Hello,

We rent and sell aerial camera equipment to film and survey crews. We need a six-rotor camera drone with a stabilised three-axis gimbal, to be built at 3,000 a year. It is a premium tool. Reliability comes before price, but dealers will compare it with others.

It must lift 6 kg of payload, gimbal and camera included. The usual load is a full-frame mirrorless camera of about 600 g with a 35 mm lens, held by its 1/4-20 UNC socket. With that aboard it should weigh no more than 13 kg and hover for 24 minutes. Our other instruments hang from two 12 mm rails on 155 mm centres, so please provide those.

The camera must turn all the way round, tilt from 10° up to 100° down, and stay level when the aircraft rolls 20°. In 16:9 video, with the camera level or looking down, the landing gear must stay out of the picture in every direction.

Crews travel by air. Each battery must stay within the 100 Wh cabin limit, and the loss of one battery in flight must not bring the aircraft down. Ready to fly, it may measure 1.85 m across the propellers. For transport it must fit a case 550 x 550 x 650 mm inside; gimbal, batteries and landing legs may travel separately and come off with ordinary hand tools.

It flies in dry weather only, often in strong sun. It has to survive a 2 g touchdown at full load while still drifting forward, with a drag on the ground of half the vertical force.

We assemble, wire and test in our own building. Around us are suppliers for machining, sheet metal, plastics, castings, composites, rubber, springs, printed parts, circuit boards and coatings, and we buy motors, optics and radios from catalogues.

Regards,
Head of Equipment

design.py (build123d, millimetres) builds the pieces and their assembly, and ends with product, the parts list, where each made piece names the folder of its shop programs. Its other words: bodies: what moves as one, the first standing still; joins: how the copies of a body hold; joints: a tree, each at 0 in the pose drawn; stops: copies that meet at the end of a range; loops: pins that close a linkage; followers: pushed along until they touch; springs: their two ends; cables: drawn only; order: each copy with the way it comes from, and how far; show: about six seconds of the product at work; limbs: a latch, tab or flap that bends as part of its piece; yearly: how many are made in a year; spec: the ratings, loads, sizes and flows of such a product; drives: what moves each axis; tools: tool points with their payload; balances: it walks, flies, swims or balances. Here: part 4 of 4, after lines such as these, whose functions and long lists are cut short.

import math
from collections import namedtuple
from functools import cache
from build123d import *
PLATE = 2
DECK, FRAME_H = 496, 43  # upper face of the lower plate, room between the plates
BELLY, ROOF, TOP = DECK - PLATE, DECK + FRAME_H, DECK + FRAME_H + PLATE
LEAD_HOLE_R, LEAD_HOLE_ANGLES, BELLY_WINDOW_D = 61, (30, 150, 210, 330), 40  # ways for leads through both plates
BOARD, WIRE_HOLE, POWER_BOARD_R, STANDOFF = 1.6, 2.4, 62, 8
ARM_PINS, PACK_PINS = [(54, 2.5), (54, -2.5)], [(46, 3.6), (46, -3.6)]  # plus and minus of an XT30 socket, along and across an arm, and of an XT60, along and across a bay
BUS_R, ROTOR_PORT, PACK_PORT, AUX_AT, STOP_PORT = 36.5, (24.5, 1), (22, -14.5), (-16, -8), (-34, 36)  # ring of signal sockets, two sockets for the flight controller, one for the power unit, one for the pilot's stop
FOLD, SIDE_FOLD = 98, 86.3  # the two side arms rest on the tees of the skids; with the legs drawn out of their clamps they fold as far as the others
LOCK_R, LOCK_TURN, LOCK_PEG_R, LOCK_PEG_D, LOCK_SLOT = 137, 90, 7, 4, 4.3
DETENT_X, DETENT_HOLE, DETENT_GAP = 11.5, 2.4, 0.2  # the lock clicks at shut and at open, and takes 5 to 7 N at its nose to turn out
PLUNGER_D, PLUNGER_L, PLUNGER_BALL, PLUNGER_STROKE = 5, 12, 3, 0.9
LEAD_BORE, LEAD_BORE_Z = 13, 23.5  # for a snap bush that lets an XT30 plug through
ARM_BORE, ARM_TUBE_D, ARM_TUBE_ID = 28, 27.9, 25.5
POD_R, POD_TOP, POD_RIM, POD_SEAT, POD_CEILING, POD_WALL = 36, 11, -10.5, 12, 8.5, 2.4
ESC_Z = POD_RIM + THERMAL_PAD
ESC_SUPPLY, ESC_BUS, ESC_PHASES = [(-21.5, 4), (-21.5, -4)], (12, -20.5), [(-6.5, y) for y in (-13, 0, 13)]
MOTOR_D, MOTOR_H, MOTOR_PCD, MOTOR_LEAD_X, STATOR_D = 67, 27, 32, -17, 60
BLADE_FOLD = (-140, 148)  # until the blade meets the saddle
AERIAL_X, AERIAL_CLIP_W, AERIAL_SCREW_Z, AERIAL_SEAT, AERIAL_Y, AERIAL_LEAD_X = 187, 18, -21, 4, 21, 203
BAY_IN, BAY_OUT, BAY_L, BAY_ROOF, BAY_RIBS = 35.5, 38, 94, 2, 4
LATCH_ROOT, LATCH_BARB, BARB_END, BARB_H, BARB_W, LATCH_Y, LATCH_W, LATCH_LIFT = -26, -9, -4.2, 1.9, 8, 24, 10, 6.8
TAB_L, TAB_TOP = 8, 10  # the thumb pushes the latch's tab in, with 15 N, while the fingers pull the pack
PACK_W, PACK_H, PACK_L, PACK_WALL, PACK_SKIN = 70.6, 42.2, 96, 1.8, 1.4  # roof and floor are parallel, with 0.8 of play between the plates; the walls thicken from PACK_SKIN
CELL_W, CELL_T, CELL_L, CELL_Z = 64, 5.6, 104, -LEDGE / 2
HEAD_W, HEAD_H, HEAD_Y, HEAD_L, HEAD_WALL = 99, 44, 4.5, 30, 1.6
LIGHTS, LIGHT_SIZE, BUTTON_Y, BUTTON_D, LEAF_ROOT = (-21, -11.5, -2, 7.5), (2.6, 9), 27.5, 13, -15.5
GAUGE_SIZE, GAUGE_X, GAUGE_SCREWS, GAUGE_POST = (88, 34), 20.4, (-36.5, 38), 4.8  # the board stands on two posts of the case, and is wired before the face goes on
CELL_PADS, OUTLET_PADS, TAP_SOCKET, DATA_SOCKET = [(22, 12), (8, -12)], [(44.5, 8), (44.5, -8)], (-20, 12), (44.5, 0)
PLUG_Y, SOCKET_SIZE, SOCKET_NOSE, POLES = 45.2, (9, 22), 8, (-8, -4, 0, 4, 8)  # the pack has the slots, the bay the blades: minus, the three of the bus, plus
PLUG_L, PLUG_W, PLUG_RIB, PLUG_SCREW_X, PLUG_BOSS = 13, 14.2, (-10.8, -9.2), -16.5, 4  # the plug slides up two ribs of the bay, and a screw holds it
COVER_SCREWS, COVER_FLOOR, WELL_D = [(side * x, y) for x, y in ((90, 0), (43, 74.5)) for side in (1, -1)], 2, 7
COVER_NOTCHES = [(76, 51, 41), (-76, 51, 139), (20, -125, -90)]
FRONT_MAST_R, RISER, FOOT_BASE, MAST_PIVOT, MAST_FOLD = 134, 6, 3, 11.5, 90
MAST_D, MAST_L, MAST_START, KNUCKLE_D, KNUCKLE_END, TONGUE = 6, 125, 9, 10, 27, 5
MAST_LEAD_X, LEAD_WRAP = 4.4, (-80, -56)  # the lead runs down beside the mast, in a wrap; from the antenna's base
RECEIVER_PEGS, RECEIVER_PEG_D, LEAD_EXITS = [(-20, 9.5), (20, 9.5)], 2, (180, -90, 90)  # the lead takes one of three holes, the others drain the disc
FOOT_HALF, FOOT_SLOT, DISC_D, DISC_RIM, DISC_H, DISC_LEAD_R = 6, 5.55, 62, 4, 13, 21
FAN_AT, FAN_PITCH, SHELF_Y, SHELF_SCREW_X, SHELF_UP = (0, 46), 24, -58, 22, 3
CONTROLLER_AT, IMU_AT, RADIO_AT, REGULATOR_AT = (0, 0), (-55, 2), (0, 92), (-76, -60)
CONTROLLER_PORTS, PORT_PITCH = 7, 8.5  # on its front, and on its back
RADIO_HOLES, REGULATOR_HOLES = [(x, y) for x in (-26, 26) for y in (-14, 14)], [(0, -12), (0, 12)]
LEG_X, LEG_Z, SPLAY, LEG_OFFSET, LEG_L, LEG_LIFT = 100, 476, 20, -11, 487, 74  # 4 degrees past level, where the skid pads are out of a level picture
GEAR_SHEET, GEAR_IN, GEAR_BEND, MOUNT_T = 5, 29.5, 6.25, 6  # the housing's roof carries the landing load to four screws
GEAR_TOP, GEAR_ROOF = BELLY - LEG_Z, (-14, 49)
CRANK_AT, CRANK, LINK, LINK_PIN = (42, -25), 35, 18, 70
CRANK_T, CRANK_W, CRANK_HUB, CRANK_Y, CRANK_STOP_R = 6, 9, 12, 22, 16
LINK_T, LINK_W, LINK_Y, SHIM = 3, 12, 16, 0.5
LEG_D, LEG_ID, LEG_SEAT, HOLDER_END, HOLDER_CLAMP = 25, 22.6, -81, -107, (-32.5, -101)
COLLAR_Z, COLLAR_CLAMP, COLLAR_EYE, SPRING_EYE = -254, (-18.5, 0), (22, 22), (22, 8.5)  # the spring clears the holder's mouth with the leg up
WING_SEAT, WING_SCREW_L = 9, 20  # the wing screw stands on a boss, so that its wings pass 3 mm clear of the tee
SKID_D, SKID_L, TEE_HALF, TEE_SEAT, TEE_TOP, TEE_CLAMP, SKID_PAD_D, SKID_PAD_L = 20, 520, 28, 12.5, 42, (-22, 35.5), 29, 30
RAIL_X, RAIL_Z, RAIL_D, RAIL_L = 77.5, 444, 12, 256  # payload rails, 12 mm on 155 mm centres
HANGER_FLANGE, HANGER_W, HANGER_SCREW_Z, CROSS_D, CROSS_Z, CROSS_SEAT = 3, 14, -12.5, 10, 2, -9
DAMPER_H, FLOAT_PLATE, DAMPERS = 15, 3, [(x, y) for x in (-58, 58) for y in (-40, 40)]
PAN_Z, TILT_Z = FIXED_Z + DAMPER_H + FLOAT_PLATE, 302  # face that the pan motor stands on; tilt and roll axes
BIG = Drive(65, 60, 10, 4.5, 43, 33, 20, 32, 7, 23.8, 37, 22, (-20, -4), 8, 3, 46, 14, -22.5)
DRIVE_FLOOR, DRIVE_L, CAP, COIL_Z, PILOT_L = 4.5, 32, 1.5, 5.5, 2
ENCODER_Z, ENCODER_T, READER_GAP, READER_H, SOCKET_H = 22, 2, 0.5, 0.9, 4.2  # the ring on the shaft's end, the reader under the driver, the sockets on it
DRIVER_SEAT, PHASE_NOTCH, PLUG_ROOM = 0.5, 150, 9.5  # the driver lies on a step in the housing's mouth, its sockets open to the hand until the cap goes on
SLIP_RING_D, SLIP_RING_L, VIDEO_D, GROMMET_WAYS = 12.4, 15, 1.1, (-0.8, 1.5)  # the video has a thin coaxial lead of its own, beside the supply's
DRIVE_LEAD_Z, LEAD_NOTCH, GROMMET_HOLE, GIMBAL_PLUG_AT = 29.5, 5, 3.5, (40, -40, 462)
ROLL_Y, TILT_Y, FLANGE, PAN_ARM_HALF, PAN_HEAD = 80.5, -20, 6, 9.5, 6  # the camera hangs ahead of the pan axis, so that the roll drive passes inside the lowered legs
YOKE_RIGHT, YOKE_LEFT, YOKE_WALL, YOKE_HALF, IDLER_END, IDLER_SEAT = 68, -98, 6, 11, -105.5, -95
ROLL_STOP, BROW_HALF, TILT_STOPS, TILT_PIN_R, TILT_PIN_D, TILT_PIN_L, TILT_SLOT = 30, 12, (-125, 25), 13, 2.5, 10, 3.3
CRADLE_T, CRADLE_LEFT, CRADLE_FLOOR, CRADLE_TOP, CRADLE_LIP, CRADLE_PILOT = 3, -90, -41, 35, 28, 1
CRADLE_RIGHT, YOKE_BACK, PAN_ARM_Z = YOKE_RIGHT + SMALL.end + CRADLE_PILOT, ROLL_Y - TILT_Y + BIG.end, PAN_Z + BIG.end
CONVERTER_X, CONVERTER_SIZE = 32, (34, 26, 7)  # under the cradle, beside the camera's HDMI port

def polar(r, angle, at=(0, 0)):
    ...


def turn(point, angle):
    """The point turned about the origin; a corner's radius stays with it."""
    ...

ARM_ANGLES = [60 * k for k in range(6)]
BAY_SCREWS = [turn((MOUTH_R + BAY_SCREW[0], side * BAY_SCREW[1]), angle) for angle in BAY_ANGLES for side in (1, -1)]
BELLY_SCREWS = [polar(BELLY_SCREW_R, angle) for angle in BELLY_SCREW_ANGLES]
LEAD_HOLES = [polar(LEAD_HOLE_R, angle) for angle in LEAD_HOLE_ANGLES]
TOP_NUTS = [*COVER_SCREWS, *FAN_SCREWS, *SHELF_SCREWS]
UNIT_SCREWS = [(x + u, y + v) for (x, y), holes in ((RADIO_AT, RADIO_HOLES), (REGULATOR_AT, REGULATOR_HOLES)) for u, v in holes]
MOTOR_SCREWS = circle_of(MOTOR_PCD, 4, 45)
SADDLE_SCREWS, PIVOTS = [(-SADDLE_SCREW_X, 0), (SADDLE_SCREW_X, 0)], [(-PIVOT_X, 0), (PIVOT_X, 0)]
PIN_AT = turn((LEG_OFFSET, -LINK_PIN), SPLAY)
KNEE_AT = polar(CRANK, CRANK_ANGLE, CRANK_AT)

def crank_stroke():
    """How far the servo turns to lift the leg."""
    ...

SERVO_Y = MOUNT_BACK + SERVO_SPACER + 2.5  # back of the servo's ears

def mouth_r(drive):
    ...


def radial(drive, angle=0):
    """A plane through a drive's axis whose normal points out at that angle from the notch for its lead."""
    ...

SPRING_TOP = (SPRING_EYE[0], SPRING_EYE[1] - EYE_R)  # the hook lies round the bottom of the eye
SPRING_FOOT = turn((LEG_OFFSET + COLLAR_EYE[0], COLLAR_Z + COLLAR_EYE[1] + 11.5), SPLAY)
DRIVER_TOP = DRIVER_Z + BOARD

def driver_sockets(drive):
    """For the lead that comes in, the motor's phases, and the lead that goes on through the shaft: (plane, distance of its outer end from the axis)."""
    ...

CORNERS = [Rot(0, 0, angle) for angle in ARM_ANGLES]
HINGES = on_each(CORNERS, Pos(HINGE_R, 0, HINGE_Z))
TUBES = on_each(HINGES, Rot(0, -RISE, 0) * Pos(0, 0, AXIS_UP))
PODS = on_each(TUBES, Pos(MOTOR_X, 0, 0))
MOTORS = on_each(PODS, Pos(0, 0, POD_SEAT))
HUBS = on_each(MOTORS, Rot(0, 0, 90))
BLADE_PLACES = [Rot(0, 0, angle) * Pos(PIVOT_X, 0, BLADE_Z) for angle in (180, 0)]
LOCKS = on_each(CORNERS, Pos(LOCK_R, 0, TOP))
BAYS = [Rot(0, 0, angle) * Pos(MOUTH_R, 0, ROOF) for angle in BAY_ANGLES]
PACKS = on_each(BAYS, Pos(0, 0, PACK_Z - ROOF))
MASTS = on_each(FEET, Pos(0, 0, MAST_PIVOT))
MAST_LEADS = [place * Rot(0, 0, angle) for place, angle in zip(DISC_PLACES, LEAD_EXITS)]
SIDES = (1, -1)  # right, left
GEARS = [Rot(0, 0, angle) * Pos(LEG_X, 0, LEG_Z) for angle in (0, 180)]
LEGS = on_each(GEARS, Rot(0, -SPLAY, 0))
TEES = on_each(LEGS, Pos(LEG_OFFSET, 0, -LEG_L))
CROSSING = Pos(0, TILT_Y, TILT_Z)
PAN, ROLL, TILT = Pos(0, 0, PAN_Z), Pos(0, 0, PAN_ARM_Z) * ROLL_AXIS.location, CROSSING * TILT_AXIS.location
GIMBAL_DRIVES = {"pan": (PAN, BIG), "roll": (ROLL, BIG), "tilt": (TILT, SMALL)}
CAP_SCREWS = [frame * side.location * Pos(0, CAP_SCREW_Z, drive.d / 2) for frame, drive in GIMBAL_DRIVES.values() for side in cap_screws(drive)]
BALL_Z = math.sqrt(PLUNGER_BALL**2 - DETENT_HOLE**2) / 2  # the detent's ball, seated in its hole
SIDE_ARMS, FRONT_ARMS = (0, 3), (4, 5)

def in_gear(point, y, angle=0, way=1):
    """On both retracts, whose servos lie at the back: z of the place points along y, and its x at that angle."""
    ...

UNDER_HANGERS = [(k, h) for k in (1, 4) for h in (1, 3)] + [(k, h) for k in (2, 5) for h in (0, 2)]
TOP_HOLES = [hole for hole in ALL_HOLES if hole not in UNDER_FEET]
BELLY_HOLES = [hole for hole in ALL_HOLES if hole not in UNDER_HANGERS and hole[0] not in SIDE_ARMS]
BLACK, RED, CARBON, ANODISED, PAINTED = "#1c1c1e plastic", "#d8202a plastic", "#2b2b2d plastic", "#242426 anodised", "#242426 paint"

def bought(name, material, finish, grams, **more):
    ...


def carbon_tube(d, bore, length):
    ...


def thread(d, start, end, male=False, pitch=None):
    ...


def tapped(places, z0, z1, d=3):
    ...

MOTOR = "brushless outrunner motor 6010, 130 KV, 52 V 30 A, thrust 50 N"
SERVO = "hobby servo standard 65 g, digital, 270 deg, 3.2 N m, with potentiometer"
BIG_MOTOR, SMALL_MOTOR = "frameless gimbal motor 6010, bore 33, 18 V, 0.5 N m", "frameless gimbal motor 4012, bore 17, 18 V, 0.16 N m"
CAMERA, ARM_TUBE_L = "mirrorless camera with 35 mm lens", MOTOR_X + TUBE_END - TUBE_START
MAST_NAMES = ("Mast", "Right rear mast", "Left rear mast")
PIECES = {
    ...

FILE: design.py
    "Crank bush": bought("flanged plain bush 12 x 14 x 12, flange 20, plastic", "filled pa6 with solid lubricant", "dark grey plastic", 0.94),
    "Leg key pin": bought("spring pin 3 x 30, ISO 8752", "stainless spring steel", "stainless steel", 1.05),
    "Tilt stop pin": bought("spring pin 2.5 x 10, ISO 8752", "stainless spring steel", "stainless steel", 0.25),
    "Spring eye": bought("eye bolt M3, eye 4", "stainless steel", "stainless steel", 0.8, threads=[thread(3, (0, 0, GEAR_TOP - GEAR_SHEET - SPRING_EYE[1]), (0, 0, GEAR_TOP - SPRING_EYE[1] - 0.2), True)]),
    "Tee thumb screw": bought(f"wing screw M3 x {WING_SCREW_L}, steel with a plastic head", "steel", RED, 2.2, threads=[thread(3, (0, 0, 0), (0, 0, -WING_SCREW_L), True)]),
    "Tripod screw": bought("camera screw 1/4-20 UNC x 7.5", "stainless steel", "stainless steel", 4, threads=[thread(6.35, (0, 0, 0), (0, 0, -7.5), True, 1.27)]),
    "Leg spring": bought("extension spring 1 x 7, long hook, free length 195, 0.7 N/mm", "stainless spring steel", "stainless steel", 9),
    "Arm tube": carbon_tube(ARM_TUBE_D, ARM_TUBE_ID, ARM_TUBE_L), "Side arm tube": carbon_tube(ARM_TUBE_D, ARM_TUBE_ID, ARM_TUBE_L),
    **dict.fromkeys(MAST_NAMES, carbon_tube(MAST_D, 4, MAST_L)),
    "Leg tube": carbon_tube(LEG_D, LEG_ID, LEG_L + LEG_SEAT - TEE_SEAT), "Skid": carbon_tube(SKID_D, 18, SKID_L),
    "Cross tube": carbon_tube(CROSS_D, 8, 2 * (RAIL_X + CROSS_SEAT)), "Payload rail": carbon_tube(RAIL_D, 10, RAIL_L),
    "Motor base": bought(MOTOR, "aluminium", ANODISED, 26, threads=tapped(MOTOR_SCREWS, 0, 5)), "Motor stator": bought(MOTOR, "laminated steel and copper", "copper", 112),
    "Motor bearing": bought(MOTOR, "steel", "steel", 4), "Motor bell": bought(MOTOR, "aluminium, steel ring and magnets", "#2e2e31 paint", 84, threads=tapped(SADDLE_SCREWS, MOTOR_H, 22)),
    "Thermal pad": bought("self-adhesive insulating thermal pad 50 round x 3.5, die-cut, 3 W/mK", "silicone", "grey rubber", 13),
    "Rod aerial": bought("rod aerial 2.4 GHz with a brass M3 insert", "ABS", CARBON, 12, threads=[thread(3, (0, 0, 0), (0, 6, 0))]),
    "Battery cells": bought("lithium polymer battery, six pouch cells, 22.2 V 4.5 Ah, with thermistor", "lithium polymer cells", "#b4b6ba plastic", 500),
    "Cell pad": bought("self-adhesive soft foam strip 40 x 6 x 2.8", "foam", "dark grey rubber", 0.1), "Vent membrane": bought("self-adhesive vent membrane, 6 round", "ePTFE", "#deded8 plastic", 0.01),
    "Battery socket": bought("shrouded blade socket with lead-in funnels, 5 poles, 40 A", "PA6 and gilded copper", BLACK, 6),
    "Battery plug": bought("hooded blade plug with guide grooves and a screw ear, 5 poles, 40 A, on leads with an XT60 and a GH plug", "PA6 and gilded copper", BLACK, 7),
    "Flight controller": bought("flight controller with barometer, 5 V, six throttle outputs, separate CAN ports for rotors, batteries and payload, and a 7.4 V rail for servos and radio", "ABS", "#55565a plastic", 66), "Inertial unit": bought("damped inertial measuring unit, CAN", "aluminium", "#55565a paint", 40),
    "Fan": bought("cooling fan 3010, 5 V 0.6 W, 7 m3/h", "pbt, glass-filled", BLACK, 9), "Radio": bought("control and video link, air unit with 3G-SDI input and a switched output, 2.4 GHz, 7 to 12 V, 8 W", "aluminium", ANODISED, 70, threads=tapped(RADIO_HOLES, 0, 5)),
    "Power unit": bought("DC-DC converter 52 V to 18 V 4 A (8 A for 10 s), 7.4 V 8 A and 5 V 3 A, fused", "aluminium", "#38383b paint", 72, threads=tapped(REGULATOR_HOLES, 0, 5)),
    "Lead wrap": bought("heat-shrink sleeve 12 to 4, lined with adhesive, 24 long", "polyolefin", "black rubber", 0.32),
    "Satellite receiver": bought("satellite receiver and compass with patch antenna, CAN", "FR4 and ceramic", "green", 24),
    "Leg servo": bought(SERVO, "pa6, glass-filled", "#3a3a3d plastic", 63.8), "Leg servo output": bought(SERVO, "brass", "brass", 1.2, threads=tapped([(0, 0)], 15.4, 10.6)),
    "Damper": bought("silicone gel mount 15 x 15 M4, two tapped holes, 4 N/mm", "silicone", "#c4c4c4 rubber", 7, threads=[*tapped([(0, 0)], 0, 6, 4), *tapped([(0, 0)], DAMPER_H, DAMPER_H - 6, 4)]),
    **{f"{name} bearing {ring} ring": {"bought": f"BEARING {size}"} for name, size in (("Drive", 6804), ("Tilt", 6802), ("Idler", 688)) for ring in ("outer", "inner")},
    "Gimbal motor stator": bought(BIG_MOTOR, "laminated steel and copper", "copper", 140), "Gimbal motor rotor": bought(BIG_MOTOR, "steel ring with neodymium magnets", "nickel", 53.6),
    "Tilt motor stator": bought(SMALL_MOTOR, "laminated steel and copper", "copper", 77), "Tilt motor rotor": bought(SMALL_MOTOR, "steel ring with neodymium magnets", "nickel", 26),
    "Encoder ring": bought("magnetic encoder ring 32 x 27 x 2", "bonded ferrite", "dark grey plastic", 2), "Tilt encoder ring": bought("magnetic encoder ring 16 x 11 x 2", "bonded ferrite", "dark grey plastic", 1),
    "Gimbal driver": bought("brushless servo driver 61 round, 18 V 6 A, CAN, with absolute encoder reader", "FR4", "green", 10),
    "Tilt driver": bought("brushless servo driver 41 round, 18 V 6 A, CAN, with absolute encoder reader", "FR4", "green", 5),
    "Gimbal plug": bought("plug and socket XT30 (2+2), mated, on the lead", "PA6 and gilded copper", "#e0b020 plastic", 3),
    "Slip ring": bought("capsule slip ring 12.4, 12 ways of 2 A and one coaxial way for 3G-SDI", "ABS", BLACK, 8), "Gimbal controller": bought("three-axis gimbal controller, potted, 18 V, CAN", "epoxy", BLACK, 12),
    "Gimbal inertial unit": bought("gimbal inertial sensor and camera trigger, CAN", "ABS", "#9a9a9c plastic", 14),
    "Video converter": bought("HDMI to 3G-SDI converter, 1080p60, 6 to 24 V, 1.5 W, micro HDMI in, MMCX out", "aluminium", "#9a9a9c paint", 12),
    "Camera body": bought(CAMERA, "magnesium", "#222226 paint", 474, threads=[thread(6.35, (0, 0, CRADLE_FLOOR + CRADLE_T), (0, 0, CRADLE_FLOOR + CRADLE_T + 6), pitch=1.27)]),
    "Camera lens": bought(CAMERA, "aluminium and glass", "#3c3c42 paint", 120),
}


# ================================================================ what moves, what holds, and the order of assembly
X, Y, Z, WORLD = Vector(1, 0, 0), Vector(0, 1, 0), Vector(0, 0, 1), Location()
SIDE_NAMES = ("right", "left")


def point(place, x=0, y=0, z=0):
    return [round(v, 3) for v in (place * Pos(x, y, z)).position]


def toward(place, way):
    return [round(v, 6) for v in (place * Pos(way)).position - place.position]


def one(name, k=0):
    return f"{name}-{k + 1}"


def some(name, count, k=0, skip=0):
    """The k-th set of count copies."""
    return [one(name, skip + k * count + i) for i in range(count)]


def each(names, k=0):
    return [one(name, k) for name in names.split(", ")]


def put(copies, way=Z, travel=40, frame=WORLD):
    return {"put": copies if isinstance(copies, list) else [copies], "from": toward(frame, way), "travel": travel}


def group(name, first, *steps):
    return {"group": name, "steps": [{"put": first if isinstance(first, list) else [first]}, *steps]}


def hinge(name, on, moves, place, axis, span=None, **more):
    return {"name": name, "type": "hinge", "on": on, "moves": moves, "at": point(place), "axis": toward(place, axis), **({"range": list(span)} if span else {}), **more}


bodies, joins, joints, stops, loops, limbs, springs, drives, followers = {"frame": ["Lower plate-1"]}, [], [], [], [], [], [], [], []
bracket_steps, arm_steps, lock_steps, bay_steps, mast_steps, gear_steps, leg_steps, pack_steps, propeller_steps = ([] for _ in range(9))


def join(kind, host, *copies):
    joins.extend([copy, host, kind] for copy in copies)


def stop(joint, where, *between):
    stops.append({"joint": joint, "at": where, "between": list(between)})


def arm_tube(k):
    return one("Side arm tube", SIDE_ARMS.index(k)) if k in SIDE_ARMS else one("Arm tube", [i for i in range(6) if i not in SIDE_ARMS].index(k))


for k in range(6):  # arms, locks and propellers
    arm, lock, rotor, socket, tube_copy = f"arm {k + 1}", f"lock {k + 1}", f"rotor {k + 1}", one("Root socket", k), arm_tube(k)
    pod_copy, lid_copy = each("Front motor pod, Front pod lid", k - FRONT_ARMS[0]) if k in FRONT_ARMS else each("Motor pod, Pod lid", k)
    motor, bushes = [*each("Motor base, Motor stator", k), *some("Motor bearing", 2, k)], some("Hinge bush", 2, k)
    aerial = each("Aerial clip, Rod aerial, Aerial screw, Aerial grommet, Aerial rivet", SIDE_ARMS.index(k)) if k in SIDE_ARMS else []
    detent, ball, rivets = f"detent {k + 1}", one("Lock plunger ball", k), some("Arm rivet", 2, k)
    blades = some("Propeller blade CCW" if k % 2 else "Propeller blade CW", 2, k // 2)
    bodies[arm] = [socket, *bushes, tube_copy, pod_copy, lid_copy, *motor, *aerial, *each("Pod lens, Speed controller, Thermal pad, Arm lead sleeve", k),
                   *some("Pod clamp screw", 2, k), *some("Pod clamp nut", 2, k), *some("Lid screw", 3, k), *some("Motor screw", 4, k), *rivets]
    bodies[lock], bodies[detent] = each("Arm lock, Lock plunger", k), [ball]
    bodies[rotor] = [*each("Motor bell, Hub saddle, Hub strap", k), *[copy for name in ("Saddle screw", "Slip washer", "Hub wave washer", "Pivot screw") for copy in some(name, 2, k)]]
    join("press", socket, *bushes)
    join("press", one("Hinge bracket", k), *some("Lead bush", 2, k))  # snap bushes grip by small barbs, which are not drawn
    join("glue", socket, tube_copy, one("Arm lead sleeve", k))
    join("glue", tube_copy, *aerial[3:4])
    join("stake", tube_copy, *rivets, *aerial[4:])
    join("clamp", tube_copy, pod_copy, *aerial[:1])
    join("glue", pod_copy, one("Pod lens", k))
    join("glue", lid_copy, one("Thermal pad", k))  # self-adhesive
    fold = SIDE_FOLD if k in SIDE_ARMS else FOLD
    joints.append(hinge(lock, "frame", lock, LOCKS[k], Z, (0, LOCK_TURN), holds_by=[ball, "Top plate-1"]))
    pressed = round(BALL_Z - (DETENT_GAP + PLUNGER_BALL / 2 - PLUNGER_STROKE), 2)
    joints.append({"name": detent, "type": "slide", "on": lock, "moves": detent, "at": point(LOCKS[k], DETENT_X, 0, BALL_Z), "axis": list(Z), "range": [-pressed, PLUNGER_STROKE - pressed]})
    followers.append({"joint": detent, "between": [ball, "Top plate-1"], "toward": -1})
    joints.append(hinge(arm, "frame", arm, HINGES[k], Y, (0, fold), after={lock: LOCK_TURN}, holds_by=[one("Arm lock", k), socket]))
    joints.append(hinge(rotor, arm, rotor, MOTORS[k], Z))
    drives.append({"joint": rotor, "by": each("Motor stator, Motor bell", k), "rated": 0.65, "peak": 1.3, "speed": 29400})
    stop(lock, 0, one("Arm lock", k), "Top plate-1")
    stop(lock, LOCK_TURN, one("Arm lock", k), "Top plate-1")
    stop(arm, 0, socket, one("Hinge bracket", k))
    stop(arm, fold, *([pod_copy, one("Skid tee", SIDE_ARMS.index(k))] if k in SIDE_ARMS else [socket, "Lower plate-1"]))
    for i, blade_copy in enumerate(blades):
        blade = f"blade {k + 1}{'ab'[i]}"
        bodies[blade] = [blade_copy]
        joints.append(hinge(blade, rotor, blade, HUBS[k] * BLADE_PLACES[i], Z, BLADE_FOLD if k % 2 else [-end for end in BLADE_FOLD[::-1]], holds_by=[one("Hub wave washer", 2 * k + i), blade_copy]))
    bracket_steps += [put(one("Lead bush", 2 * k), -X, 10, HINGES[k]), put(one("Lead bush", 2 * k + 1), X, 20, HINGES[k])]
    arm_steps += [
        group(f"pod {k + 1}", pod_copy, put([*motor, one("Motor bell", k)], Z, 20, PODS[k]), put(some("Motor screw", 4, k), -Z, 40, PODS[k]), put(one("Pod lens", k), -Z, 15, PODS[k]), put(one("Speed controller", k), -Z, 20, PODS[k]),
              put(one("Thermal pad", k), -Z, 20, PODS[k]), put(lid_copy, -Z, 20, PODS[k]), put(some("Lid screw", 3, k), -Z, 20, PODS[k])),
        group(arm, socket, put(bushes[0], Y, 10, HINGES[k]), put(bushes[1], -Y, 10, HINGES[k]), put(one("Arm lead sleeve", k), X, 45, TUBES[k]), put(tube_copy, X, 45, TUBES[k]),
              *([put(aerial[0], X, 200, TUBES[k]), put(aerial[4], -Y, 15, TUBES[k]), put(aerial[1], Y, 20, TUBES[k]), put(aerial[2], -Y, 40, TUBES[k]), put(aerial[3], Y, 10, TUBES[k])] if aerial else []),
              put(f"@pod {k + 1}", X, 35, TUBES[k]), put(rivets, -Y, 15, TUBES[k]), put(some("Pod clamp screw", 2, k), -Y, 35, PODS[k]), put(some("Pod clamp nut", 2, k), Y, 20, PODS[k])),
        put(f"@{arm}", X, 30, HINGES[k]), put(one("Hinge bolt", k), Y, 100, HINGES[k])]
    lock_steps += [group(lock, one("Arm lock", k), put([one("Lock plunger", k), ball], Z, 20)), put(f"@{lock}", Z, 20)]
    propeller_steps += [  # a propeller is built and balanced on the bench, and screwed on whole
        group(f"propeller {k + 1}", one("Hub saddle", k), *[put(copies, Z, 25, HUBS[k]) for copies in (some("Slip washer", 2, k), blades, some("Hub wave washer", 2, k), one("Hub strap", k), some("Pivot screw", 2, k))]),
        put(f"@propeller {k + 1}", Z, 25, HUBS[k]), put(some("Saddle screw", 2, k), Z, 25, HUBS[k])]

PACK_OUT = PACK_L + 30
for k in range(6):  # batteries
    pack, latch, bay_copy = f"battery {k + 1}", f"latch {k + 1}", one("Battery bay", k)
    case, face, cells, outlet, vent, button, guide, gauge = each("Battery case, Battery face, Battery cells, Battery socket, Vent membrane, Battery button, Light guide, Battery board", k)
    strips = some("Cell pad", 4, k)
    bodies[pack] = [case, face, cells, outlet, vent, button, guide, gauge, *some("Battery board screw", 2, k), *strips]
    join("glue", cells, *strips)  # self-adhesive
    join("glue", case, cells, outlet, vent)  # the cells by their far end only
    join("glue", face, button, guide)  # the button by the foot of its leaf only
    join("weld", case, face)  # ultrasonic
    limbs.append({"name": latch, "of": bay_copy, "box": [[LATCH_ROOT + 0.2, LATCH_Y - LATCH_W / 2 - 0.5, -BARB_H - 0.5], [0.5, LATCH_Y + LATCH_W / 2 + 0.5, TAB_TOP + 0.5]],
                  "at": point(BAYS[k], LATCH_ROOT + 0.2, LATCH_Y, BAY_ROOF / 2), "axis": toward(BAYS[k], -Y), "range": [0, LATCH_LIFT]})
    limbs.append({"name": f"button {k + 1}", "of": button, "box": [[-4, -BUTTON_D, LEAF_ROOT + 0.2], [3, BUTTON_D, BUTTON_D]],
                  "at": point(PACKS[k], HEAD_L - HEAD_WALL - 0.5, BUTTON_Y, LEAF_ROOT + 0.2), "axis": toward(PACKS[k], -Y), "range": [0, 2.5]})
    joints.append({"name": pack, "type": "slide", "on": "frame", "moves": pack, "at": point(PACKS[k]), "axis": toward(PACKS[k], X), "range": [0, PACK_OUT],
                   "comes_out": True, "after": {latch: LATCH_LIFT}, "holds_by": [bay_copy, case]})
    stop(pack, 0, case, bay_copy)
    bay_steps += [group(f"bay {k + 1}", bay_copy, put(one("Battery plug", k), -Z, 50), put(one("Socket screw", k), -Z, 50))]
    pack_steps += [group(f"face {k + 1}", face, put([button, guide], -X, 35, PACKS[k])), group(f"cells {k + 1}", cells, put(strips[:2], Z, 10), put(strips[2:], -Z, 10)),
                   group(pack, case, put([outlet, vent], X, 30, PACKS[k]), put(f"@cells {k + 1}", X, 130, PACKS[k]),
                         put(gauge, X, 30, PACKS[k]), put(some("Battery board screw", 2, k), X, 30, PACKS[k]),  # the two small leads are plugged as the board comes down; the four heavy ones pass its pads, and are soldered from the open front
                         put(f"@face {k + 1}", X, 35, PACKS[k])), put(f"@{pack}", X, PACK_OUT, PACKS[k])]

# the masts lie flat when the aircraft is packed: over empty bays and folded side arms
CLEARED = [{"lock 6": LOCK_TURN, "latch 6": LATCH_LIFT, "battery 6": PACK_OUT}, {"lock 1": LOCK_TURN, "arm 1": SIDE_FOLD},
           {"lock 4": LOCK_TURN, "arm 4": SIDE_FOLD, "latch 3": LATCH_LIFT, "battery 3": PACK_OUT}]
for k in range(3):  # masts
    mast, foot = f"mast {k + 1}", one("Mast foot", k)
    pole, knuckle, wrap, base, receiver, dome = bodies[mast] = [one(MAST_NAMES[k]), *each("Mast knuckle, Lead wrap, Antenna base, Satellite receiver, Antenna dome", k)]
    join("glue", pole, knuckle, wrap, base)
    join("glue", base, receiver)
    join("weld", base, dome)  # ultrasonic
    joints.append(hinge(mast, "frame", mast, MASTS[k], Y, (0, MAST_FOLD), after=CLEARED[k], holds_by=[one("Mast disc spring", k), knuckle]))
    stop(mast, 0, knuckle, foot)
    stop(mast, MAST_FOLD, knuckle, foot)
    mast_steps += [group(mast, base, put(receiver, Z, 15), put(dome, Z, 15), put(pole, -Z, 15), put(wrap, -Z, 90)),
                   group(f"foot {k + 1}", foot, put(knuckle, Z, 20), put(one("Mast disc spring", k), (4 * X + Z).normalized(), 40, MASTS[k]), put(one("Mast screw", k), Y, 20, MASTS[k]), put(one("Mast nut", k), -Y, 10, MASTS[k]))]

STROKE = round(crank_stroke(), 1)
for k, side in enumerate(SIDES):  # landing gear
    crank, link, leg = (f"{SIDE_NAMES[k]} {name}" for name in ("crank", "link", "leg"))
    housing, axis = f"Retract housing {SIDE_NAMES[k]}-1", Y * -side
    holder, leg_tube, collar, tee, skid = each("Leg holder, Leg tube, Spring collar, Skid tee, Skid", k)
    knee_parts, pin_parts = each("Knee pin, Knee shim, Knee clip", k), each("Link shim, Link pin, Link nut", k)
    holder_clamp, collar_clamp = (each("Leg clamp screw, Leg clamp nut", k + skip) for skip in (0, 2))
    bodies[crank] = [*each("Servo crank, Leg servo output, Crank screw", k), *knee_parts]
    bodies[link] = [one("Retract link", k)]
    bodies[leg] = [holder, leg_tube, collar, tee, skid, *some("Skid pad", 2, k), *some("Leg bush", 2, k), *pin_parts, *holder_clamp, *collar_clamp, *each("Tee thumb screw, Tee nut, Leg key pin", k)]
    join("press", one("Servo mount", k), one("Crank bush", k))
    join("press", holder, *some("Leg bush", 2, k), one("Leg key pin", k))
    join("press", one("Servo crank", k), knee_parts[0])
    join("snap", knee_parts[0], knee_parts[2])
    join("clamp", leg_tube, holder, collar, tee)
    join("glue", skid, tee)
    join("press", skid, *some("Skid pad", 2, k))
    joints.append(hinge(crank, "frame", crank, Pos(in_gear(CRANK_AT, CRANK_Y)[k].position), axis, (0, STROKE), lifted=True))
    joints.append(hinge(link, crank, link, Pos(in_gear(KNEE_AT, LINK_Y)[k].position), axis))
    joints.append(hinge(leg, "frame", leg, Pos(GEARS[k].position), axis))
    loops.append({"between": [link, leg], "at": point(in_gear(PIN_AT, LINK_Y)[k]), "axis": list(axis)})
    stop(crank, 0, *each("Servo crank, Crank stop", k))
    drives.append({"joint": crank, "by": each("Leg servo, Leg servo output", k), "rated": 1.07, "peak": 3.2, "speed": 60})
    springs.append({"copy": one("Leg spring", k), "from": ["frame", point(GEARS[k], SPRING_TOP[0], 0, SPRING_TOP[1])], "to": [leg, point(GEARS[k], SPRING_FOOT[0], 0, SPRING_FOOT[1])]})
    gear_steps += [group(crank, one("Servo crank", k), put(knee_parts[0], Y, 20), put(knee_parts[1], -Y, 10), put(one("Retract link", k), -Y, 10), put(knee_parts[2], -Z, 15)),
                   group(f"{SIDE_NAMES[k]} retract", housing, put(one("Spring eye", k), -Z, 70), put(one("Servo mount", k), Y, 10), put(each("Crank bush, Crank stop", k), -Y, 15),
                         put(some("Mount washer", 3, k), Y, 10), put(some("Mount screw", 3, k), Y, 15),
                         put(some("Servo spacer", 4, k), Y, 10), put(each("Leg servo, Leg servo output", k), Y, 20), put(some("Servo screw", 4, k), Y, 50), put(f"@{crank}", -Y, 20), put(one("Crank screw", k), -Y, 20)),
                   put(f"@{SIDE_NAMES[k]} retract", -Z, 20), put(some("Retract screw", 4, k), -Z, 70),
                   group(f"{SIDE_NAMES[k]} holder", holder, put(one("Leg key pin", k), Y, 35), *[put(one("Leg bush", 2 * k + i), Y * end, 10, GEARS[k]) for i, end in enumerate(SIDES)]), put(f"@{SIDE_NAMES[k]} holder", -Z, 60),
                   put(one("Leg washer", k), -Y, 10), put(one("Leg bolt", k), -Y, 80), put(one("Leg nut", k), Y, 15), put(pin_parts[0], X * side, 30), put(pin_parts[1], Y, 50), put(pin_parts[2], -Y, 15)]
    leg_steps += [group(leg, tee, put(skid, Y, SKID_L / 2 + 40), put(one("Skid pad", 2 * k), Y, 35, TEES[k]), put(one("Skid pad", 2 * k + 1), -Y, 35, TEES[k]), put(leg_tube, Z, 40, TEES[k]),
                        put(one("Tee thumb screw", k), -X, 25, TEES[k]), put(one("Tee nut", k), X, 15, TEES[k]), put(collar, Z, 200, TEES[k]), put(collar_clamp[0], -Y, 25, LEGS[k]), put(collar_clamp[1], Y, 15, LEGS[k])),
                  put(f"@{leg}", -Z, 40, LEGS[k]), put(holder_clamp[0], -Y, 25, LEGS[k]), put(holder_clamp[1], Y, 15, LEGS[k]), put(one("Leg spring", k), X, 30, LEGS[k])]


def drive_parts(name):
    """The copies of a gimbal drive: what stands still, what turns, and the steps that build it and that close it; its bonded and pressed seats are listed on the way."""
    (frame, drive), k = GIMBAL_DRIVES[name], list(GIMBAL_DRIVES).index(name)
    names, bearing, n = (LARGE_PARTS, "Drive", k) if drive is BIG else (TILT_PARTS, "Tilt", 0)
    housing, stator, shaft, rotor, ring, driver, cap, spacer, spring, grommet = each(names, n)
    outer, inner = (some(f"{bearing} bearing {which} ring", 2, n) for which in ("outer", "inner"))
    join("press", shaft, *inner)
    join("glue", housing, stator, *outer)  # the wave spring preloads the bearings while the bond sets
    join("glue", shaft, rotor, ring)
    join("glue", housing, driver)
    build = [group(f"{name} rotor", shaft, *[put(copies, -Z, 35, frame) for copies in ([outer[1], inner[1]], spacer, spring, [outer[0], inner[0]])], put(rotor, Z, 25, frame), put(ring, Z, 10, frame)),
             group(f"{name} drive", housing, put(stator, Z, 40, frame), put(f"@{name} rotor", Z, 60, frame), put(driver, Z, 20, frame), *[put("Slip ring-1", Z, 25)] * (name == "pan"))]
    close = [put(grommet, Z, 10, frame), put(cap, Z, 20, frame), *[put(one("Cap screw", i), Z, 15, CAP_SCREWS[i]) for i in range(3 * k, 3 * k + 3)]]
    return DriveParts([housing, stator, driver, cap, spring, grommet, *outer, *some("Cap screw", 3, k)], [shaft, rotor, ring, spacer, *inner], build, close)


DriveParts = namedtuple("DriveParts", "still turning build close")
TILT_PARTS = "Tilt housing, Tilt motor stator, Tilt shaft, Tilt motor rotor, Tilt encoder ring, Tilt driver, Tilt cap, Tilt spacer, Tilt wave spring, Tilt grommet"
LARGE_PARTS = "Gimbal drive housing, Gimbal motor stator, Gimbal drive shaft, Gimbal motor rotor, Encoder ring, Gimbal driver, Gimbal drive cap, Bearing spacer, Drive wave spring, Drive grommet"
pan_drive, roll_drive, tilt_drive = (drive_parts(name) for name in GIMBAL_DRIVES)
bodies["pan"] = [*each("Pan arm, Gimbal controller, Lead sleeve"), *pan_drive.turning, *some("Shaft screw", 3), *roll_drive.still, *some("Drive screw", 4)]
bodies["roll"] = [*each("Roll yoke, Idler bearing outer ring, Idler cap, Tilt stop pin"), "Lead sleeve-2", *roll_drive.turning, *some("Shaft screw", 3, 1), *tilt_drive.still, *some("Drive screw", 4, 1)]
bodies["tilt"] = [*each("Camera cradle, Idler bearing inner ring, Idler axle, Idler screw, Camera body, Camera lens, Tripod screw, Gimbal inertial unit, Video converter, Tilt lead sleeve"), *tilt_drive.turning, *some("Tilt screw", 3)]
# roll and tilt run between hard stops, so that no lead is wound up while the power is off; the pan turns all round, with the legs up or down
joints += [hinge("pan", "frame", "pan", PAN, Z), hinge("roll", "pan", "roll", ROLL, Z, (-ROLL_STOP, ROLL_STOP)), hinge("tilt", "roll", "tilt", TILT, -Z, TILT_STOPS)]
for side, end in zip(SIDES, TILT_STOPS):
    stop("roll", side * ROLL_STOP, "Roll yoke-1", "Pan arm-1")
    stop("tilt", end, "Camera cradle-1", "Tilt stop pin-1")
join("press", "Roll yoke-1", "Tilt stop pin-1")
drives += [{"joint": "pan", "by": each("Gimbal motor stator, Gimbal motor rotor"), "rated": 0.5, "peak": 1.2, "speed": 300},
           {"joint": "roll", "by": each("Gimbal motor stator, Gimbal motor rotor", 1), "rated": 0.5, "peak": 1.2, "speed": 300},
           {"joint": "tilt", "by": each("Tilt motor stator, Tilt motor rotor"), "rated": 0.16, "peak": 0.4, "speed": 300}]
LOWER_FITTINGS = [*some("Press nut", len(BELLY_SCREWS), skip=len(TOP_NUTS)), *some("Plate bush", len(LEAD_HOLES))]
join("press", "Top plate-1", *some("Press nut", len(TOP_NUTS)), *some("Plate bush", len(LEAD_HOLES), 1))
join("press", "Lower plate-1", *LOWER_FITTINGS)
join("glue", "Top plate-1", "Flight controller-1", "Inertial unit-1")
join("glue", "Sensor shelf-1", "Inertial unit-2", "Inertial unit-3")
join("glue", "Cross tube-1", "Rail hanger-1", "Rail hanger-4")
join("glue", "Cross tube-2", "Rail hanger-2", "Rail hanger-3")
for k in range(2):
    join("clamp", one("Payload rail", k), *some("Rail hanger", 2, k), *some("Rail clamp", 2, k))
join("glue", "Gimbal driver-1", "Slip ring-1")
join("glue", "Pan arm-1", "Gimbal controller-1")
for host, sleeve in (("Pan arm-1", "Lead sleeve-1"), ("Roll yoke-1", "Lead sleeve-2"), ("Camera cradle-1", "Tilt lead sleeve-1")):
    join("glue", host, sleeve)
join("glue", "Roll yoke-1", "Idler bearing outer ring-1", "Idler cap-1")
join("glue", "Idler axle-1", "Idler bearing inner ring-1")
join("glue", "Camera cradle-1", "Gimbal inertial unit-1", "Video converter-1")

gimbal_steps = [
    *pan_drive.build, *roll_drive.build, *tilt_drive.build,
    group("yoke", "Roll yoke-1", put("@tilt drive", X, 15), put(some("Drive screw", 4, 1), -X, 15), put(each("Idler bearing outer ring, Idler bearing inner ring"), -X, 20)),
    group("gimbal", "Floating plate-1", put("@pan drive", Z, 30), put(some("Pan drive screw", 4), -Z, 35), put(some("Damper", 4), -Z, 10), put(some("Floating plate screw", 4), Z, 15),
          put("Damper plate-1", -Z, 15), put(some("Damper screw", 4), -Z, 15), put("Pan arm-1", -Z, 10), put(some("Shaft screw", 3), -Z, 20), put("Lead sleeve-1", -Z, 20), put("Gimbal controller-1", X, 20),
          put("@roll drive", Y, 30), put(some("Drive screw", 4), -Y, 35), put("@yoke", -Y, 10), put(some("Shaft screw", 3, 1), -Y, 20), put("Lead sleeve-2", -Y, 20),
          {"put": ["Camera cradle-1"], "path": [[-CRADLE_PILOT - 0.3, 0, 0], [0, -45, 0]]}, put(some("Tilt screw", 3), -X, 15), put("Tilt lead sleeve-1", -X, 15), put("Idler axle-1", -X, 25), put("Idler screw-1", -X, 25), put("Idler cap-1", -X, 10),
          put("Tilt stop pin-1", -X, 25), put(each("Gimbal inertial unit, Video converter"), -Z, 10),
          *pan_drive.close, *roll_drive.close, *tilt_drive.close),  # the leads are threaded through the shafts and plugged to the drivers before the caps go on
    *[group(f"{SIDE_NAMES[k]} rail", one("Payload rail", k), *[put(one(name, 2 * k + i), Y * end * (side if name == "Rail hanger" else 1), 80) for name in ("Rail clamp", "Rail hanger") for i, end in enumerate(SIDES)],
            put(some("Hanger clamp screw", 2, k), X * side, 25), put(some("Hanger clamp nut", 2, k), X * -side, 15), put(some("Rail clamp nut", 2, k), Z, 10)) for k, side in enumerate(SIDES)],
    group("rails", "@right rail", put(some("Cross tube", 2), -X, 20), put("@left rail", -X, 20)),
    put("@rails", -Z, 60), put(some("Hanger screw", len(UNDER_HANGERS)), -Z, 70), put("@gimbal", -Z, 70), put(some("Rail clamp screw", 4), -Z, 35)]

order = [
    {"put": ["Lower plate-1"]}, put([*LOWER_FITTINGS, *some("Board standoff", 4), *some("Hinge bracket", 6)], Z, 10),
    put([*some("Standoff screw", 4), *some("Plate screw", len(BELLY_HOLES))], -Z, 15), put("Power board-1", Z, 40), put(some("Frame pillar", 4), Z, 40),
    *gear_steps, put(each("Radio, Power unit"), -Z, 40), put(some("Unit screw", len(UNIT_SCREWS)), Z, 50), *bracket_steps, *bay_steps, *[put(f"@bay {k + 1}", Z, 55) for k in range(6)],
    *arm_steps,  # every lead to the power board ends in a keyed plug, and is plugged in from above now, while the frame is open
    group("top plate", "Top plate-1", put(some("Press nut", len(TOP_NUTS)), -Z, 10), put(["Mast riser-1", *some("Plate bush", len(LEAD_HOLES), 1)], Z, 10), put(some("Riser screw", 2), -Z, 20)),
    put("@top plate", Z, 20), put([*some("Plate screw", len(TOP_HOLES), skip=len(BELLY_HOLES)), *some("Bay screw", len(BAY_SCREWS)), *some("Pillar screw", 4)], Z, 20),
    *lock_steps, put(some("Lock wave washer", 6), Z, 20), put(some("Lock screw", 6), Z, 30), *mast_steps,
    put([*each("Flight controller, Inertial unit, Fan"), *some("Shelf spacer", 2)], Z, 25), put([*some("Fan screw", 2), "Sensor shelf-1"], Z, 25), put([*some("Shelf screw", 2), "Inertial unit-2", "Inertial unit-3"], Z, 30),
    put("Top cover-1", Z, 50), put(some("Cover screw", len(COVER_SCREWS)), Z, 50), *[put(f"@foot {n}", Z, 50) for n in (1, 2, 3)],
    put([*some("Foot screw", 4), *some("Front foot screw", 2)], Z, 60), *[put(f"@mast {n}", Z, 30) for n in (1, 2, 3)],
    put("Bottom cover-1", -Z, 40), put(some("Cover screw", len(BELLY_SCREWS), skip=len(COVER_SCREWS)), -Z, 25),
    *gimbal_steps, *leg_steps, put(each("Camera body, Camera lens"), -Y, 50), put("Tripod screw-1", -Z, 15), put("Gimbal plug-1", -Y, 150), *pack_steps, *propeller_steps]


def spinning(turns):
    """Neighbours turn opposite ways."""
    return {f"rotor {k + 1}": 360 * turns * (1 if k % 2 else -1) for k in range(6)}


def lead(d, colour, *runs):
    """A cable from runs (body, frame, points); a point is (x, y, z), or (x, y, z, heading) where the heading is set."""
    through = [[body, point(frame, *p[:3]), *[toward(frame, way) for way in p[3:]]] for body, frame, points in runs for p in points]
    cables.append({"d": d, "finish": f"{colour} rubber", "through": through})


def fixed(*points, frame=WORLD):
    return "frame", frame, points

def through_plates(angle, *heights, aside=(0, 0)):
    """Points on the upright way through a lead hole."""
    x, y = polar(LEAD_HOLE_R, angle, aside)
    return [(x, y, z, Z if heights[-1] > heights[0] else -Z) for z in heights]


def into_arm(k, y, up, *start, half_wave=39):
    """From the middle of the frame through the bracket into the tube, where it lies in eight half waves: the 30 mm of slack that folding takes."""
    z = DECK + LEAD_BORE_Z + up
    waves = [(12 + (i + 0.8) * half_wave, y + 7.5 * (-1) ** i, up, X) for i in range(8)]
    return fixed(*start, (68, y, z + 4, X), (106, y, z, X), frame=CORNERS[k]), (f"arm {k + 1}", TUBES[k], [(12, y, up, X), *waves])


def controller_socket(k, end):
    return CONTROLLER_AT[0] + (k - (CONTROLLER_PORTS - 1) / 2) * PORT_PITCH, CONTROLLER_AT[1] + end * 20, TOP + 9.5


# A lead is drawn to the pins of its socket, without the body of its plug, and a lead of several cores as one cable
# Supply rails
#   44.4 V, 120 A: three pairs of 22.2 V packs in series, each pack behind its own 40 A fuse and a switch that opens on overcurrent, but only after an arm's fuse has had time to blow; each bay's leads go to an XT60 on the power board.
#     It feeds the six arms (red and black, 3.2, each on an XT30 plug behind a 30 A fuse of its own; 4 to 7 A in hover, 19 A in a burst) and, through a 7 A fuse, the power unit (red, 3).
#   18 V, 4 A and 8 A peak from the power unit: the gimbal, whose three motors at their peak together take 7 A. 7.4 V, 8 A and 5 V, 3 A from the power unit to the
#     flight controller (black, 3.2), which hands the first on to the leg servos and the radio, the second to the sensors and the fan.
# Three CAN buses, each on a port of the flight controller, share no copper: a short on one leaves the others, and the throttles, at work.
#   Rotors (speed, current, heat and lights only): a star of 0.6 m leads, terminated at its middle, at 250 kbit/s.
#   Packs: each port is isolated, and has the bus's ground as its third core (grey, 1.6). A pack that loses the bus in flight stays on.
#     When a string drops out, the flight controller holds each pack to 40 A, by the currents that the packs report here.
#   Payload: from the gimbal plug straight to the flight controller (grey, 2).
# Motors and their drivers
#   Rotor 1 to 6: the speed controller in its pod, three phase leads (black, 2.2), 30 A peak. Sensorless, no brakes. Each has a throttle wire of its own
#     (PWM) from the flight controller, through the power board, in one lead with its ground and the rotors' bus (grey, 2).
#   Leg servos: own driver and potentiometer; three cores (orange, red, brown) to the flight controller.
#   Pan, roll and tilt: the driver in each housing, with the reader of its encoder ring; three phase leads each, on a plug. Supply (red, 2.6) and CAN (grey) come by the
#     gimbal plug to the pan drive, pass its slip ring (three ways to each pole: 6 A, for the 4.6 A of roll and tilt) to the gimbal controller, and go on through
#     the hollow roll and tilt shafts to the inertial unit and the camera.
# Video: from the camera's HDMI port (black, flat) to the video converter, which the inertial unit feeds; then as 3G-SDI in one coaxial lead (black, 1.1) through the
#   tilt and roll shafts and the slip ring's coaxial way to the radio. The camera has a cell of its own.
# Sensors, each on a socket of the flight controller: three satellite receivers, three inertial units, the radio with its two aerials; the fan likewise.
# Stop: a covered switch on the pilot's transmitter works the radio's switched output, whose lead (grey, 1.2) goes straight to the power board; transistors there
#   hold all six throttle wires to ground, and the speed controllers stop. With the link lost or the lead broken the transistors stay off, and the motors run on.
#   The flight controller also cuts the rotors on the pilot's stick command, by their throttle wires; the button on any pack opens the switches of all six.
# Start: the button wakes its own pack, whose call on the bus wakes the other five. A pack closes its switch only when all five answer, or a charger does:
#   a loose pack's slots and an empty bay's blades are dead.
cables, BOARD_TOP, ESC_TOP = [], DECK + STANDOFF + BOARD, ESC_Z + BOARD
for k in range(6):
    arm, pack = f"arm {k + 1}", f"battery {k + 1}"
    for colour, side, pad_at, esc_at in zip(("red", "black"), SIDES, ARM_PINS, ESC_SUPPLY):
        lead(3.2, colour, *into_arm(k, side * 1.8, -1.5, (*pad_at, BOARD_TOP, Z)), (arm, PODS[k], [(-60, side * 1.8, 1, X), (-34, side * 2.6, 2.5, X), (*esc_at, ESC_TOP, -Z)]))
    lead(2, "grey", *into_arm(k, 0, 2.4, (BUS_R, 0, BOARD_TOP, Z), (BUS_R + 1, 0, BOARD_TOP + 8)), (arm, PODS[k], [(-60, 0, 4.6, X), (-30, 0, 5.2, X), (-12, -5, 4.6), (4, -11, 4.6), (*ESC_BUS, ESC_TOP, -Z)]))
    for i, pad_at in enumerate(ESC_PHASES):
        x, y = polar(1.4, 120 * i - 120, (MOTOR_LEAD_X, 0))
        lead(2.2, "black", (arm, PODS[k], [(x, y, POD_SEAT + 8.5, -Z), (x, y, POD_CEILING + 1, -Z), (*pad_at, ESC_TOP, -Z)]))
    plus, minus = (turn(pin, -30) for pin in PACK_PINS)
    for d, colour, start, over, z, pole in ((3.2, "red", plus, (54, -11, 535), 535, POLES[-1]), (1.6, "grey", polar(BUS_R, -30), (47, -9, 529), 531.8, POLES[2]), (3.2, "black", minus, (52, -19, 531), 528.5, POLES[0])):
        lead(d, colour, fixed((*start, BOARD_TOP, Z), (*start, BOARD_TOP + (21 if d > 2 else 10), Z), over, (73, -1, z), (85, -2, z), (96, -8, z), (110, -17.2, z), (126, -21.6, z - 1), frame=CORNERS[k]),
             fixed((-PLUG_L - 9, PLUG_Y - 0.5, pole + 0.5, X), (-PLUG_L, PLUG_Y, pole, X), frame=PACKS[k - 1]))
    tabs, between = PACK_WALL - PACK_L + CELL_L + 1.2, GAUGE_X - 5.5
    for start, places in ((SOCKET_NOSE, OUTLET_PADS), (tabs, CELL_PADS)):  # from the socket and from the cells, straight through the board's pads
        for colour, place in zip(("red", "black"), places):
            lead(3.2, colour, (pack, PACKS[k], [(start, *place, X), (GAUGE_X, *place, X)]))
    # the two leads on plugs lie in loops behind the board, long enough to be plugged with the board held 20 mm off its posts
    lead(2, "white", (pack, PACKS[k], [(tabs, TAP_SOCKET[0], -12, X), (between, TAP_SOCKET[0] + 10, -8), (between, TAP_SOCKET[0] + 11, 5), (GAUGE_X, *TAP_SOCKET, X)]))
    lead(1.6, "white", (pack, PACKS[k], [(SOCKET_NOSE, DATA_SOCKET[0], 2, X), (between - 2, 35, 6.5), (between - 0.5, 27, 2), (between + 1, 35, -5.5), (GAUGE_X, *DATA_SOCKET, X)]))

for k, (notch, inside) in enumerate(((2, [(12, -100, TOP + 3), (0, -88, TOP + 26), (0, -50, TOP + 27), (*controller_socket(3, -1), Y)]),
                                     (0, [(58, 41, TOP + 9), (30, 32, TOP + 15), (*controller_socket(4, 1), -Y)]),
                                     (1, [(-58, 41, TOP + 9), (-30, 36, TOP + 16), (*controller_socket(1, 1), -Y)]))):  # satellite receivers
    x, y, bearing = COVER_NOTCHES[notch]
    side = math.copysign(1, LEAD_EXITS[k])  # the lead leaves the receiver's rear end: straight down, or from its top and round to a hole at the side
    in_disc = [(0, side * DISC_LEAD_R, DISC_RIM, Z), (5, side * 20, 7.5), (15, side * 14, 7.5), (20, side * 5, 7)] if k else []
    lead(2, "black", (f"mast {k + 1}", MAST_LEADS[k], [*in_disc, (DISC_LEAD_R, 0, 1.5, -Z), (MAST_LEAD_X, 0, -24, -Z), (MAST_LEAD_X, 0, LEAD_WRAP[0] - 3, -Z)]),
         fixed((*polar(12, bearing, (x, y)), TOP + 8), (x, y, TOP + 2, Vector(polar(-1, bearing))), *inside))
lead(2, "black", fixed((IMU_AT[0], IMU_AT[1] + 16, TOP + 9, Y), (-38, 29, TOP + 10, X), (*controller_socket(0, 1), -Y)))
for k, side in ((4, 1), (1, -1)):
    lead(2, "black", fixed((side * 14, SHELF_Y + 11, TOP + SHELF_UP + PLATE + 9, Y), (*controller_socket(k, -1), Y)))
lead(1.6, "red", fixed((-4, FAN_AT[1] - 15, TOP + 8, -Y), (*controller_socket(2, 1), -Y)))
lead(3, "grey", fixed((*ROTOR_PORT, BOARD_TOP, Z), (*ROTOR_PORT, BOARD_TOP + 6, Z), (44, 11, 520), *through_plates(30, ROOF - 3, TOP + 1, aside=(-1.5, -2.2)), (38, 28, TOP + 10), (*controller_socket(6, 1), -Y)))
lead(1.6, "grey", fixed((*PACK_PORT, BOARD_TOP, Z), (*PACK_PORT, BOARD_TOP + 6, Z), (34, -33, 522), *through_plates(330, ROOF - 3, TOP + 1, aside=(0.5, -3)), (36, -39, TOP + 12), (*controller_socket(5, -1), Y)))
lead(2, "black", fixed((17, RADIO_AT[1] - 21, BELLY - 10.5, -Y), (42, 55, BELLY - 14), *through_plates(30, BELLY - 2, TOP + 4, aside=(1, 2)), (28, 32, TOP + 21), (*controller_socket(3, 1), -Y)))
lead(1.2, "grey", fixed((-17, RADIO_AT[1] - 21, BELLY - 10.5, -Y), (-42, 55, BELLY - 14), *through_plates(150, BELLY - 2, DECK + 12, aside=(1, 2)), (-43, 34, BOARD_TOP + 11), (*STOP_PORT, BOARD_TOP + 3, -Z), (*STOP_PORT, BOARD_TOP, -Z)))  # the pilot's stop
lead(3, "red", fixed((*AUX_AT, BOARD_TOP, Z), (-16, -8, BOARD_TOP + 12, Z), (-36, -10, 526), (-50, -18, 521), *through_plates(210, DECK + 12, BELLY - 2, aside=(1.5, 1)), (-60, -27, BELLY - 15), (REGULATOR_AT[0] + 8.5, REGULATOR_AT[1] + 19, BELLY - 17.5, -Y)))
lead(3.2, "black", fixed((REGULATOR_AT[0], REGULATOR_AT[1] + 19, BELLY - 17.5, Y), (-66, -26, BELLY - 15), *through_plates(210, BELLY - 2, TOP + 1, aside=(-2, -1.5)), (-38, -35, TOP + 10), (*controller_socket(0, -1), Y)))
for k, side in enumerate(SIDES):
    angle = 330 if side > 0 else 150
    way_up = [(side * 92, 70, 462), (side * 72, 44, 474), *([(70, 0, 478), (64, -24, 480)] if side > 0 else []), *through_plates(angle, BELLY - 2, TOP + 1, aside=(-2, 0))]
    way_in = [(38, -31, TOP + 10), (*controller_socket(6, -1), Y)] if side > 0 else [(-40, 16, TOP + 24), (-37, -24, TOP + 24), (-18, -36, TOP + 16), (*controller_socket(2, -1), Y)]
    for colour, shift in (("orange", -1.2), ("red", 0), ("brown", 1.2)):
        lead(1.2, colour, fixed((side * (LEG_X + CRANK_AT[0] - 30.3), SERVO_Y + 21.5, LEG_Z + CRANK_AT[1], X * -side), *way_up, *way_in, frame=Pos(shift * 0.7, shift * 0.7, 0)))
    arm, hole = SIDE_ARMS[k], polar(LEAD_HOLE_R, 90 - 60 * side, (side * 2.5, -2))
    start = [turn(p[:2], -ARM_ANGLES[arm]) + p[2:] for p in ((side * 8.5, RADIO_AT[1] - 21, BELLY - 10.5), (side * 22, 66, BELLY - 14), (side * 46, 52, BELLY - 16), (*hole, BELLY - 2, Z), (*hole, DECK + 6, Z))]
    lead(1.4, "black", *into_arm(arm, 0, -4.4, *start, half_wave=21), (f"arm {arm + 1}", TUBES[arm], [(AERIAL_LEAD_X, 10, 0, Y), (AERIAL_LEAD_X, 15, 0, Y),
         (AERIAL_LEAD_X + 1, 21, -12, -Z), (AERIAL_X + 8.5, AERIAL_Y + 5, AERIAL_SCREW_Z - 2, -X)]))

PLUG_X, PLUG_AWAY, PLUG_Z = GIMBAL_PLUG_AT
lead(2.6, "red", fixed((REGULATOR_AT[0], REGULATOR_AT[1] - 19, BELLY - 17.5, -Y), (-50, -94, 472), (50, -80, 464), (92, -58, 459), (PLUG_X + 10, PLUG_AWAY - 2, PLUG_Z, -X)))
lead(2, "grey", fixed((PLUG_X + 10, PLUG_AWAY + 4, PLUG_Z, X), (59, -34, 471, Z), *through_plates(330, BELLY - 2, TOP + 2, aside=(2.8, 0.5)), (44, -12, TOP + 16), (39, 20, TOP + 17), (26, 33, TOP + 16), (*controller_socket(5, 1), -Y)))


def into_drive(name, body):
    """Through the grommet to the driver's socket."""
    frame, drive = GIMBAL_DRIVES[name]
    side, mouth = driver_sockets(drive)[0]
    return body, frame * side.location, [(GROMMET_WAYS[0], DRIVE_LEAD_Z, r, -Z) for r in (drive.d / 2 + 2, mouth)]


def out_of_drive(name, body, *more):
    """From the driver's socket toward the axis."""
    frame, drive = GIMBAL_DRIVES[name]
    side, mouth = driver_sockets(drive)[2]
    return body, frame * side.location, [(0, DRIVE_LEAD_Z, mouth - 4, -Z), *more]


def past_driver(name, body, *more):
    """The coaxial lead goes through the grommet, and round the first socket toward the axis."""
    frame, drive = GIMBAL_DRIVES[name]
    side, mouth = driver_sockets(drive)[0]
    way = [(GROMMET_WAYS[1], DRIVE_LEAD_Z, r, -Z) for r in (drive.d / 2 + 2, mouth_r(drive) - 1.5)]
    return body, frame * side.location, [*way, (5.6, DRIVE_LEAD_Z, mouth - 1, -Z), (5.2, DRIVE_LEAD_Z, mouth - 5), *more]


SLIP_RING_END = DRIVER_TOP - SLIP_RING_L
lead(2.6, "black", fixed((PLUG_X - 10, PLUG_AWAY, PLUG_Z, -X), (10, -48, 470)), into_drive("pan", "frame"))
lead(2, "black", out_of_drive("pan", "frame", (0, DRIVE_LEAD_Z + 0.8, 9, -Z), (0, DRIVER_TOP + 1.2, 4)))
lead(2.4, "black", ("pan", PAN, [(0, 0, SLIP_RING_END, -Z), (0, 0, BIG.end - PAN_HEAD - 3, -Z), (7, 6, BIG.end - 22), (15.5, 14, BIG.end - 22), (13.5, 26, BIG.end - 19, -X)]))
lead(2.6, "black", ("pan", Pos(0, 0, PAN_ARM_Z), [(13.5, 42, -19, X), (21, 52, -26), (15, 78, -44), (5, 103, -67)]), into_drive("roll", "pan"))
lead(2.6, "black", out_of_drive("roll", "pan", (0, 19, 0, -Y)), ("roll", ROLL, [(0, 0, 8, -Z), (0, 0, BIG.end - YOKE_WALL - 4, -Z)]),
     ("roll", CROSSING, [(14, 61, 6), (48, 61, 14), (82, 48, 15), (YOKE_RIGHT + DRIVE_LEAD_Z - 1, 35, 4)]), into_drive("tilt", "roll"))
lead(1.6, "black", out_of_drive("tilt", "roll"), ("roll", CROSSING, [(YOKE_RIGHT + ENCODER_Z, -0.6, 0, -X)]),
     ("tilt", CROSSING, [(CRADLE_RIGHT - CRADLE_T - 1, -0.6, 0, -X), (47.5, -1, -7, -Z), (48.5, -14, -31), (40, -21, -42), (0, -20, -47), (-42, 0, CRADLE_FLOOR - 5.5, -X)]))
lead(1.6, "black", ("tilt", CROSSING, [(-70, 13, CRADLE_FLOOR - 5.5, Y), (-70, 30, CRADLE_FLOOR + 2, Z), (-70, 22, CRADLE_FLOOR + 14, -Y)]))
CONVERTER_Z, CONVERTER_BACK = CRADLE_FLOOR - CONVERTER_SIZE[2] / 2, CONVERTER_SIZE[1] / 2
lead(1.2, "red", ("tilt", CROSSING, [(-42, 9, CRADLE_FLOOR - 5.5, X), (0, 11, CONVERTER_Z - 1, X), (CONVERTER_X - CONVERTER_SIZE[0] / 2, 9, CONVERTER_Z, X)]))
lead(1, "black", ("tilt", CROSSING, [(45, 12, -14, X), (49, 15, -19), (48, 24, -32), (42, 25, -41), (CONVERTER_X + 4, CONVERTER_BACK, CONVERTER_Z, -Y)]))  # HDMI
lead(VIDEO_D, "black", ("pan", PAN, [(-2.1, 0, SLIP_RING_END, -Z), (-2.1, 0, BIG.end - PAN_HEAD - 3, -Z)]),
     ("pan", Pos(0, 0, PAN_ARM_Z), [(5, 5, -24), (17, 14, -25), (20, 36, -27), (21, 52, -29), (15, 78, -47), (6, 103, -69)]), past_driver("roll", "pan", (2.2, 22, 2)),
     ("roll", ROLL, [(0, -2.1, 8, -Z), (0, -2.1, BIG.end - YOKE_WALL - 4, -Z)]), ("roll", CROSSING, [(14, 61, 8.2), (48, 61, 16.2), (82, 48, 17.2), (YOKE_RIGHT + DRIVE_LEAD_Z - 1, 35, 6.2)]),
     past_driver("tilt", "roll", (1.8, DRIVER_TOP + 0.5, 1.8)), ("roll", CROSSING, [(YOKE_RIGHT + ENCODER_Z, 0.85, 0, -X)]),
     ("tilt", CROSSING, [(CRADLE_RIGHT - CRADLE_T - 1, 0.85, 0, -X), (48.5, 1, -6, -Z), (50.5, -12, -30), (47, -21, -39), (CONVERTER_X + 8, -CONVERTER_BACK, CONVERTER_Z, Y)]))
lead(VIDEO_D, "black", fixed((0, 2.6, PAN_Z + DRIVER_TOP + 1.2, Z), (0, 2.6, PAN_Z + DRIVE_L + CAP, Z), (0, 7, 482.5, Y), (0, 15, 480.3, Y), (0, 56, 480.3, Y), (0, RADIO_AT[1] - 21, BELLY - 10.5, Y)))
for body, (frame, drive) in zip(("frame", "pan", "roll"), GIMBAL_DRIVES.values()):  # the three phases of each gimbal motor: up through the driver's notch, and in a loop to their socket
    (side, mouth), notch, rim = driver_sockets(drive)[1], radial(drive, PHASE_NOTCH), mouth_r(drive)
    for i in (-1, 0, 1):
        lead(1, "black", (body, frame * notch.location, [(1.2 * i, ENCODER_Z - 1, rim - 1.7, Y), (1.2 * i, DRIVER_TOP - 0.3, rim - 1.9, Y)]),
             (body, frame * side.location, [(4, DRIVE_LEAD_Z + 1.1 * i, rim - 3.4), (0, DRIVE_LEAD_Z + 1.1 * i, mouth + 3), (0, DRIVE_LEAD_Z + 1.1 * i, mouth, -Z)]))


def in_flight(turns, legs, pan, roll, tilt):
    return {"move": {**spinning(turns), **{f"{side} crank": legs * STROKE for side in SIDE_NAMES}, "pan": pan, "roll": roll, "tilt": tilt}, "seconds": 1.55, "steady": True}


product = {
    "name": "Hexacopter camera drone with gimbal", "yearly": 3000, "pieces": PIECES, "bodies": bodies, "joins": joins, "joints": joints, "stops": stops, "loops": loops,
    "followers": followers, "limbs": limbs, "springs": springs, "cables": cables, "order": order, "drives": drives, "balances": True,
    "tools": [{"on": "Payload rail-1", "at": [0, 0, RAIL_Z], "payload_kg": 6}],  # the 6 kg include the gimbal and camera, which are drawn as well
    "show": [in_flight(4, 0.5, 45, 0, -30), in_flight(8, 1, 180, 20, -75), in_flight(12, 0.5, 315, -20, -30), in_flight(16, 0, 360, 0, 0)],
    "spec": {"grams": 11400, "volts": 44.4, "run_hours": 0.4,  # 9500 g with batteries, and an estimated 1900 g of gimbal and camera
             "loads": [{"on": "Motor base-1", "newtons": 100, "way": toward(MOTORS[0], Z), "at": point(MOTORS[0])},  # twice full thrust: 40 N m at the root
                       {"on": "Skid tee-1", "newtons": 170, "way": [0, 0.447, 0.894], "at": point(TEES[0])}]},  # a 2 g landing at 15.5 kg, with drift
}
